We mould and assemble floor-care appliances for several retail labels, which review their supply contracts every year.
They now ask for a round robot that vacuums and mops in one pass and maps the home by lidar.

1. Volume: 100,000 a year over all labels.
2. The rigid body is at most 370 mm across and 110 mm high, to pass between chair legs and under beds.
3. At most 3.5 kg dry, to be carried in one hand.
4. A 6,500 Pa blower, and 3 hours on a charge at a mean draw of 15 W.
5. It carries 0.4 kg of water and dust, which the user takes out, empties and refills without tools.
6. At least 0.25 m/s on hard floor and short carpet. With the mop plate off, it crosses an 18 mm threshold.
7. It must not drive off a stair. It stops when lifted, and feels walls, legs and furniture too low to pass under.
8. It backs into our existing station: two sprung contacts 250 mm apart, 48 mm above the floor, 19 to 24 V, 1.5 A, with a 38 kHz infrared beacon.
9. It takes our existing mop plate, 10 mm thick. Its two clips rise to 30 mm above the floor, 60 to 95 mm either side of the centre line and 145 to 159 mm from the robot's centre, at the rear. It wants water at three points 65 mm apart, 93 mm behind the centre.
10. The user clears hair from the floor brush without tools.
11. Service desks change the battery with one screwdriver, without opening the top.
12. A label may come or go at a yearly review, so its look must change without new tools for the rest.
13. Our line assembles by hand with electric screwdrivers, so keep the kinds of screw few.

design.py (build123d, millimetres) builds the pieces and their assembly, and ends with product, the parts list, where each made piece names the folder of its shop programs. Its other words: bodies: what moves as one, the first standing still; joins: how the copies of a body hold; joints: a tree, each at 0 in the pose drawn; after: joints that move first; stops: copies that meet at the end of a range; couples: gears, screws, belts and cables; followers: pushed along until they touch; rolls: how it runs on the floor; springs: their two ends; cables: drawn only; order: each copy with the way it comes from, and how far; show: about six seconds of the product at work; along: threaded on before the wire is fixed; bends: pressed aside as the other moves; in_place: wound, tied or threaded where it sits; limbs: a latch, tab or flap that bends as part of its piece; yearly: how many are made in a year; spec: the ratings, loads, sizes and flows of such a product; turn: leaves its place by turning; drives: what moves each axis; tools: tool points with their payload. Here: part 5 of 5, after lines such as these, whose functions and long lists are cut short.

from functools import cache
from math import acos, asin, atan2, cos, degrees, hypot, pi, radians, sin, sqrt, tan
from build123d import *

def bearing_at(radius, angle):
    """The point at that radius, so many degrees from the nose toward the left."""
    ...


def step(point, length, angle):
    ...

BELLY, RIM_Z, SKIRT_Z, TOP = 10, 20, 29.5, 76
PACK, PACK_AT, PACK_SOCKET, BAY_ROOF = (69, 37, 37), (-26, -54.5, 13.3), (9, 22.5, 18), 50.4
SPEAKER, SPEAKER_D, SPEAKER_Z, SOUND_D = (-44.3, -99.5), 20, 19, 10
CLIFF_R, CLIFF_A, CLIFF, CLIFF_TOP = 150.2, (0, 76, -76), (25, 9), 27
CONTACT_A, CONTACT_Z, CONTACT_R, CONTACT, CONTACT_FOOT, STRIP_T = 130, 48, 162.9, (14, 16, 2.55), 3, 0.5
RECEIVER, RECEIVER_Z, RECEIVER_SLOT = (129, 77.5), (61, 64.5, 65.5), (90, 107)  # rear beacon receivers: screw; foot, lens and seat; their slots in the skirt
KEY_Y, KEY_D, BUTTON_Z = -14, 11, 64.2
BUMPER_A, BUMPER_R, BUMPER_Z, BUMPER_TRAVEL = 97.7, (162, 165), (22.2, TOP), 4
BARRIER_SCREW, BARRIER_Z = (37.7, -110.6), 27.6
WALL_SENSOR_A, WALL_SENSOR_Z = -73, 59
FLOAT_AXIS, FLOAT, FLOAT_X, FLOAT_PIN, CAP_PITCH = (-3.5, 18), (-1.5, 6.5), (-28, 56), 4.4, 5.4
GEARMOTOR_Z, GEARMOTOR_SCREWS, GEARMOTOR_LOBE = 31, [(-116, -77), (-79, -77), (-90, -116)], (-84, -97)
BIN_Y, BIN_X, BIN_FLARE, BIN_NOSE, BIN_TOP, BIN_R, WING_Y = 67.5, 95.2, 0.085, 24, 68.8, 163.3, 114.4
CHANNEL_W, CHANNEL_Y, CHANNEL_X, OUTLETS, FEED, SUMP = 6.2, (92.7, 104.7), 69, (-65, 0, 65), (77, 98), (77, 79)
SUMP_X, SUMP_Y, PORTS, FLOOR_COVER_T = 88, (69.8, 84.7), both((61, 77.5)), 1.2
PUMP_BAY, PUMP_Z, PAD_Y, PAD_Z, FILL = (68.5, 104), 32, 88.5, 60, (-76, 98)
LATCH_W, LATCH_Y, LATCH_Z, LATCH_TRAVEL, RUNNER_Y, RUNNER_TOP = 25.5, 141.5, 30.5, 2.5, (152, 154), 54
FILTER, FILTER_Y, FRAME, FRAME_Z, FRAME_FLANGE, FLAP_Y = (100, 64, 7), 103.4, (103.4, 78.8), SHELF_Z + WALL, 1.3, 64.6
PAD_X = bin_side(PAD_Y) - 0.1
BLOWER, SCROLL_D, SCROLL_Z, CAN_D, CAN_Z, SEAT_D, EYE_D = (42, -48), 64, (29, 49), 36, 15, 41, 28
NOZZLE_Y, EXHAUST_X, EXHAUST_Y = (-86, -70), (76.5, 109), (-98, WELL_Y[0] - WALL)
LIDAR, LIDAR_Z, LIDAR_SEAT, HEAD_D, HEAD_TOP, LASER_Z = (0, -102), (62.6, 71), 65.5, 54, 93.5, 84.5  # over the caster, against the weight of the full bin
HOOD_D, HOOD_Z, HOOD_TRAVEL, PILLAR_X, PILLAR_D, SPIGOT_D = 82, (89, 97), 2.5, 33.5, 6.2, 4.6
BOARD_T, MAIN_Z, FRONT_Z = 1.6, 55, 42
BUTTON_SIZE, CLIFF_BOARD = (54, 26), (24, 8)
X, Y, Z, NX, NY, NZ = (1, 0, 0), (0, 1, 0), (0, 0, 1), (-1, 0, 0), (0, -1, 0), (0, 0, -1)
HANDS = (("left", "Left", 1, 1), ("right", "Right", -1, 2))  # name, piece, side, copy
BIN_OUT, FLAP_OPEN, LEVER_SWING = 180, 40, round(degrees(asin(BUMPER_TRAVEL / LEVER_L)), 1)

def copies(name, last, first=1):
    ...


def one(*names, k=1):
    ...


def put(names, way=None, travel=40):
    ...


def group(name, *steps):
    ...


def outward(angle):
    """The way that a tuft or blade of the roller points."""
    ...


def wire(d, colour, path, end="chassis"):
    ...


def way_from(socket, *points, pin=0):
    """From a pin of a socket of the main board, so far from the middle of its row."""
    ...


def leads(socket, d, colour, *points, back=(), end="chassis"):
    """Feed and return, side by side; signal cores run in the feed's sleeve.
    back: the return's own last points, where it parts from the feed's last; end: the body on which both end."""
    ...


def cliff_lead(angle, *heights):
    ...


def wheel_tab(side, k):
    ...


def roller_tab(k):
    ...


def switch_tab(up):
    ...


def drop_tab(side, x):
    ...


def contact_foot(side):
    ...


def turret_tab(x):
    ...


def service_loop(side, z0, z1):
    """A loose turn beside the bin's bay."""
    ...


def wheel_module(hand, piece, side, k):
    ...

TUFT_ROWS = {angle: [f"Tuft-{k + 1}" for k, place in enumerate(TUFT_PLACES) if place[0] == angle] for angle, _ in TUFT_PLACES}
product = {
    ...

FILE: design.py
    # Battery rail, 14.4 V, 6 A at most, from the pack through fuse and rocker switch: two bridges for the wheel motors (each chops at 0.44 A, which is the peak of 0.4 N m, and reports its current; cables
    #   "left wheel" and "right wheel", which carry the Hall encoders too), low-side switches with shunts for roller (3 A, on doubled pins; "roller") and side brush (0.5 A, with a resettable fuse; "brush"),
    #   and the blower's own driver (2.8 A, on doubled pins, speed in and out; "blower").
    # Station, 19 to 24 V, 1.5 A, by the two contacts ("left contact", "right contact"): a stand-alone charger, 16.8 V 1.5 A, which starts a flat pack by itself ("battery", with its thermistor).
    # 5 V rail, 1.5 A, stepped down from the battery: lidar (0.3 A, serial line; "lidar"), pump (0.1 A, switched; "pump", by the spring pins), speaker amplifier ("speaker").
    # 3.3 V rail, 0.6 A, from 5 V: controller, radio, gyro, and the inputs of the light barriers, drop switches, turret switch, wall sensor, front board, rear receivers and button board, each on its own cable.
    #   The cliff boards' emitters return through one switch: the controller pulses them with 40 mA each, and takes the dark reading from the lit one.
    # The rocker switch ("switch") cuts all drives; a lifted wheel, a cliff, a bump or a jam stops them through the controller. There are no brakes.
    # Every lead to the shell has a service loop, so that it is plugged in with the shell 120 mm over the chassis.
    "cables": [
        *leads("battery", 1.8, "red", (-5.5, -41, 59), (0, -35.5, 56), (1.5, -31.8, 48), (3, -31.6, 30), (0, -31.6, 19.5), (-10, -31.6, 17.5), (-16.5, -31.6, 24), tuple(Vector(PACK_AT) + PACK_SOCKET)),  # slack to lift the pack out and unplug it
        *leads("switch", 1.8, "red", (-66.5, -63, 61.5), (-69, -45, 64.5), (-68, -20, 67), (-84, 8, 69), (-94.2, 25, 69), (-101.5, 39, 68), (-104, 54, 66.5), (-105, 70, 66), (-112, 80, 64), (-119.5, 74, 60.5), (-118, 62, 58.5),
               (-123, 52.5, 58.5), switch_tab(1), back=[(-126, 50, 54), switch_tab(-1)]),
        wire(1.3, "red", way_from("right contact", (-63, -56, 61), (-64.5, -44, 64), (-63.5, -20, 66), (-82, 10, 66), (-94.2, 26, 65.6), (-101, 40, 62), (-104, 54, 50), *service_loop(-1, 47, 43), (-109, 82, 45), (-114, 96, 51), contact_foot(-1), pin=1.25)),
        wire(1.3, "black", way_from("left contact", (68, -83, 60), (73, -64, 60), (75, -41, 59), (84, -8, 62), (94, 20, 65.6), (100.5, 36, 64), (102.5, 46, 58), (104.5, 56, 49.5), *service_loop(1, 47, 43), (109, 82, 45), (114, 96, 51), contact_foot(1), pin=1)),
        *leads("left receiver", 1, "green", (62, -117.5, 59.1), (67, -119.5, 59.1), (72, -115, 59.3), (72, -103, 60), (69, -86, 63), (65.5, -68, 62.5), (65.5, -55, 60), (67, -41, 59), (77, -8, 60), (93, 16, 62.4), (94.4, 28, 62.2), (102, 36, 61), (106, 52, 55), *service_loop(1, 52, 56), (114, 78, 57), (124, 83, 57), (RECEIVER[0], 84, RECEIVER_Z[0])),

        *leads("right receiver", 1, "green", (-63, -46, 59.5), (-67, -32, 61.5), (-69, -12, 68.5), (-82, 6, 64.5), (-93, 17, 62.6), (-94.4, 28, 62.2), (-102, 37, 59), (-106.5, 52, 54.5), *service_loop(-1, 52, 56), (-114, 78, 57), (-124, 83, 57), (-RECEIVER[0], 84, RECEIVER_Z[0])),
        *leads("turret", 1, "yellow", (42, -106, 61.5), (52, -92, 66), (64, -76, 68), (69, -59, 68.6), (75, -53, 68.6), (80, -60, 68.6), (75, -80, 68.6), (62, -97, 68.6), (51, -103, 68.4), turret_tab(5), back=[turret_tab(0)]),
        *leads("pump", 1, "blue", (65, -76, 60), (69.3, -62, 60), (71, -41, 59), (80, -8, 64), (94, 20, 68.5), (99, 36, 68), (106, 60, 66), (109, 78, 65), (PAD_X + 6, PAD_Y - 2, PAD_Z + 4)),
        *[core for hand, _, s, _ in HANDS for core in leads(f"{hand} wheel", 1.4, "red", (s * 70, -93, 64), (s * 82, -74, 65.5), (s * 85, -58, 63), (s * 85.4, -51, 54.5), wheel_tab(s, 1),
                                                           back=[(s * 84.8, -54, 45), (s * 84.6, -61, 33), wheel_tab(s, 0)], end=f"{hand} arm")],
        *leads("left drop", 1, "yellow", (70, -105, 62.5), (92, -80, 63), (101, -44, 63), (106, -29, 62), drop_tab(1, -5), back=[(112, -24.8, 61), drop_tab(1, 0)]),
        *leads("right drop", 1, "yellow", (-68, -81, 62), (-78, -52, 63), (-96, -38, 63), (-105, -28, 62), drop_tab(-1, -5), back=[(-112, -24.8, 61), drop_tab(-1, 0)]),
        *leads("left cliff", 1.2, "white", (74, -122, 62.5), (96, -111, 60), (112, -94, 62), (129, -70, 64), (140, -51, 62), *cliff_lead(CLIFF_A[1], 52)),
        *leads("right cliff", 1.2, "white", (-67, -72, 65.5), (-73.5, -46, 66), (-92, -26, 66), (-112, -21, 66.5), (-122, -22, 63.5), (-130, -22.5, 60.5), (-140, -25, 60), *cliff_lead(CLIFF_A[2], 51)),
        *leads("front cliff", 1.2, "white", (-6, -148, 58), (-5, -154, 51), (-4.6, -154, 42), *cliff_lead(CLIFF_A[0], 32)),
        *leads("front", 1.4, "grey", (4, -145, 57.5), (4, -148, 51), (4, -146, FRONT_Z + BOARD_T)),
        *[core for hand, _, s, _ in HANDS for core in leads(f"{hand} barrier", 1.2, "white", (s * 32, -144, 57), (s * 32, -144, 50), (s * 32.5, -134, 47), (s * 33, -120, 44), (s * 33, -117, BARRIER_Z + 9.4))],
        *leads("wall", 1.2, "white", (-74, -124, 62.5), (-96, -111, 60), (-112, -94, 62), (-128, -70, 65), (*tuple(Vector(8, -148.5).rotate(Axis.Z, WALL_SENSOR_A))[:2], 65)),
        *leads("brush", 1.2, "red", (-67, -104, 64), (-77, -99, 65), (*GEARMOTOR_LOBE, 58)),
        *leads("speaker", 1, "blue", (-63.5, -121, 56), (-61, -120, 47), (-50, -107, 40), (-45.5, -101, 31), (*SPEAKER, SPEAKER_Z + 5.5)),
        *leads("roller", 1.4, "red", (-33, -20, 57), (-32, -14, 50), roller_tab(1), back=[(-31, -4, 47), (-33, 6, 52), roller_tab(0)], end="roller housing"),
        *leads("lidar", 1.2, "grey", (-9, -54, 57.5), (-9, -46, 54.6), (-11.5, -30, 54.4), (-14, -14, 50), (-10, 0, 46), (4, 4, 45), (16, -4, 47), (17, -22, 52), (15, -36, 54.6), (14, -46, 55), (8, -56, 56.5), (3, -60, LIDAR_Z[0])),
        *leads("blower", 1.5, "red", (6.5, -68, 58.3), (13, -64.5, 56), (17, -70, 53), (16, -77.5, 47), (17, -80, 36), (20, -75, 27), (*step(BLOWER, CAN_D / 2, 225), 25.5)),
        *leads("buttons", 1.2, "grey", (-16.5, -17, 58.6), (-6, -13, 58), (9, -14, 57.5), (18, -5, 57.5), (12, 10, 57.5), (-6, 14, 58), (-24, 12, 60), (-34, 5, 63), (-34, -3, 66), (-BUTTON_SIZE[0] / 2, KEY_Y + 8.3, BUTTON_Z + BOARD_T + 0.8)),
        *[{"d": 1, "finish": f"{colour} rubber", "through": [["bin", (x, PAD_Y + s * 2, PAD_Z + 4), NX] for x in (PAD_X - 4.6, FEED[0] + 6)]} for colour, s in (("blue", -1), ("black", 1))],
    ],
    "order": [
        *[step_ for hand in HANDS for step_ in wheel_module(*hand)],
        group("roller drive", put("Drive case"), put(one("Drive bearing outer", "Drive bearing inner"), NX), put(one("Roller motor", "Roller rotor"), X), put(copies("Roller motor screw, thread lock", 2), NX), put("Pulley pin", NX),
              put("Roller gear", NX), put("Motor pulley", NX), put("Pulley gear", NX),
              {"put": one("Belt"), "in_place": "wound"},  # it is endless, and is slipped over the pulleys
              put("Drive cover", NX), put(copies("Drive cover screw", 3), NX)),
        group("housing", put("Roller housing"), put("@roller drive", NX, 60), put(copies("Drive case screw", 2), X, 12), put("Dust duct", Y)),
        group("roller", put("Roller core"), {"put": one("Roller blades"), "in_place": "poured"},  # the blades are injected over the core
              *[put(row, outward(angle), 25) for angle, row in TUFT_ROWS.items()],
              put("Drive plug", NX), put(one("Idle bearing outer", "Idle bearing inner"), X), put("End cap", X)),
        group("guard", put("Roller guard"), put("Guard lip", Z), put(copies("Pile strip", 2), NZ)),
        group("caster roller", put("Caster roller"), put("Caster pin", X)),
        group("caster", put("Caster fork"), put("Caster stem", NZ, 50), put("@caster roller", NZ)),
        *[group(f"brush arm {k}", put(one("Bristles", k=k)), {"put": one("Brush arm", k=k), "in_place": "poured"}) for k in (1, 2, 3)],  # the arm is injected round the bristles
        group("side brush", put("Brush hub"), *[put(f"@brush arm {k}", NZ) for k in (1, 2, 3)]),
        group("pump", put("Pump"), put(copies("Hose", 2), NZ)),
        group("filter", put("Filter frame"), put("Filter gasket", Z, 45), put("Inlet flap", Z), put("Mesh", Z), put("Prefilter", Z), put("HEPA filter", Z)),
        group("lid", put("Bin lid"), put("Lid gasket", NZ), *[put(one("Hinge pin", k=k), (s, 0, 0)) for _, _, s, k in HANDS]),
        group("bin", put("Bin"), put(one("Sump cover", "Channel cover"), NZ), put("@pump", Z, 60), put("Pump pads", Z), put("Tank lid", Z), put("Fill plug", Z), put("@filter", Z, 50), put("@lid", Z),
              put("Bin latch", NZ, 70), put("Latch spring", NZ, 45), put("Latch retainer", NZ), put(copies("Retainer screw", 2), NZ)),
        group("duct", put("Intake duct"), put("Duct lid", Z), put("Outlet gasket", Y)),
        group("bumper", put("Bumper"), put("Bumper window", Z)),
        group("hatch", put("Battery hatch"), put("Battery pad", Z)),
        *[group(f"cliff sensor {k}", put(one("Cliff window", k=k)), put(one("Cliff baffle", k=k), Z), put(one("Cliff board", k=k), Z)) for k in (1, 2, 3)],
        group("yoke", put("Hood yoke"), put(copies("Hood spring", 2), Y)),
        group("shell", put("Upper shell"), put("Top plate", Z), put(copies("Plate screw", 4), NZ), put("Lidar hood", Z), put("@yoke", NZ), put(copies("Hood screw", 4), NZ), put(one("Turret switch", "Turret plunger"), NZ),
              put(one("Lidar base", "Lidar head"), NZ), put(copies("Lidar screw", 4), NZ), put(copies("Rear receiver", 2), NZ, 50), put(copies("Receiver screw", 2), NZ),
              put("Keypad", NZ), put("Button board", NZ), put(copies("Button screw", 2), NZ), put("Power switch", NX),
              *[put(one("Charging contact", k=k), (*bearing_at(1, s * CONTACT_A), 0)) for _, _, s, k in HANDS]),
        put("Chassis"), *[put(f"@cliff sensor {k}", NZ) for k in (1, 2, 3)], put(one("Left panel", "Right panel"), NZ), put("Speaker", Z, 60), put("@caster", NZ, 50), put("Caster clip", NX, 10),
        *[put(one("Drop switch", "Drop plunger", k=k), Z) for k in (1, 2)], put("@left module", NZ, 75), put("@right module", NZ, 75), put(one("Left wheel cover", "Right wheel cover"), NZ), put(copies("Cover screw", 6), NZ),
        put(copies("Suspension spring", 2), Z), put("@housing", Z, 70), put(copies("Pivot cap", 2), Z, 60), put(copies("Cap screw", 4), Z, 60),
        put("Blower seat", Z, 60), put(one("Blower", "Impeller"), Z, 60), put(one("Blower gasket", "Exhaust foam"), Z), put("@duct", Z), put(copies("Duct screw", 2), Z),
        put(one("Brush gearmotor", "Brush shaft"), Z, 60), put(copies("Gearmotor screw", 3), Z, 50), put(copies("Light barrier", 2), Z, 50), put(copies("Barrier screw", 2), Z, 50),
        put("@bumper", Z, 60), put(one("Left lever", "Right lever"), Z, 50), put(copies("Lever spring", 2), Z, 50), put(copies("Post washer", 4), Z), put(copies("Post screw", 4), Z, 50),
        put(one("Front board", "Wall sensor", "Pump pins"), Z), put(copies("Front board screw", 2), Z), put("Main board", Z), put(copies("Main board screw", 3), Z),
        put("@bin", Y, BIN_OUT + 10), put("@shell", Z, 60), put(copies("Shell screw", 8), NZ, 65), put("Bumper strip", NZ), put(copies("Strip screw", 8), NZ), put("Battery", NZ, 55), put("@hatch", NZ), put(copies("Hatch screw", 4), NZ),
        {"put": ["@roller"], "path": [(5, 0, 0), (0, 0, -45)]}, put("@guard", NZ), put("@side brush", NZ), put("Brush screw", NZ),
    ],
    "show": [
        {"move": {"side brush": 720, "roller": 720, "impeller": 1440, "lidar": 720}, "seconds": 1, "steady": True},
        {"move": {"roll": 300, "side brush": 2880, "roller": 3600, "impeller": 7200, "lidar": 2880}, "seconds": 2.5, "steady": True},
        {"move": {"bumper.slide": BUMPER_TRAVEL, "hood": HOOD_TRAVEL, "float": FLOAT[1], "side brush": 3240, "roller": 3960, "impeller": 7920, "lidar": 3240}, "seconds": 0.5},
        {"move": {"bumper.slide": 0, "hood": 0, "float": 0, "roll": 150, "side brush": 4320, "roller": 5400, "impeller": 10800, "lidar": 4320}, "seconds": 1.3, "steady": True},
        {"move": {"latch": LATCH_TRAVEL}, "seconds": 0.3},
        {"move": {"bin": BIN_OUT}, "seconds": 1},
    ],
    "spec": {"size": [333, 330, 97], "grams": 2800, "volts": 14.4, "watts": 15, "run_hours": 3,  # watts: the mean draw
             "flows": [{"of": "air", "bar": 0.065, "in": (0, 57, 33), "out": (0, 80, 35), "open": {"flap": FLAP_OPEN}, "bore": 6},  # throat to bin
                       {"of": "air", "bar": 0.065, "in": (0, FILTER_Y, BIN_TOP - 2), "out": (EXHAUST_X[0] + 5, sum(NOZZLE_Y) / 2, 40), "bore": 3},  # filter to exhaust
                       {"of": "water", "bar": 0.1, "in": (*FILL, 64), "out": (-FILL[0], 125, 60), "bore": 5},  # filler to the far half of the tank
                       *[{"of": "water", "bar": 0.1, "in": (*port, 18), "out": (*SUMP, 22), "bore": 1.2} for port in PORTS],  # each half to the pump
                       {"of": "water", "bar": 0.1, "in": (*FEED, 22), "out": (OUTLETS[0], CHANNEL_Y[0], BELLY + 0.7), "bore": 1}]},  # pump to cloth
}
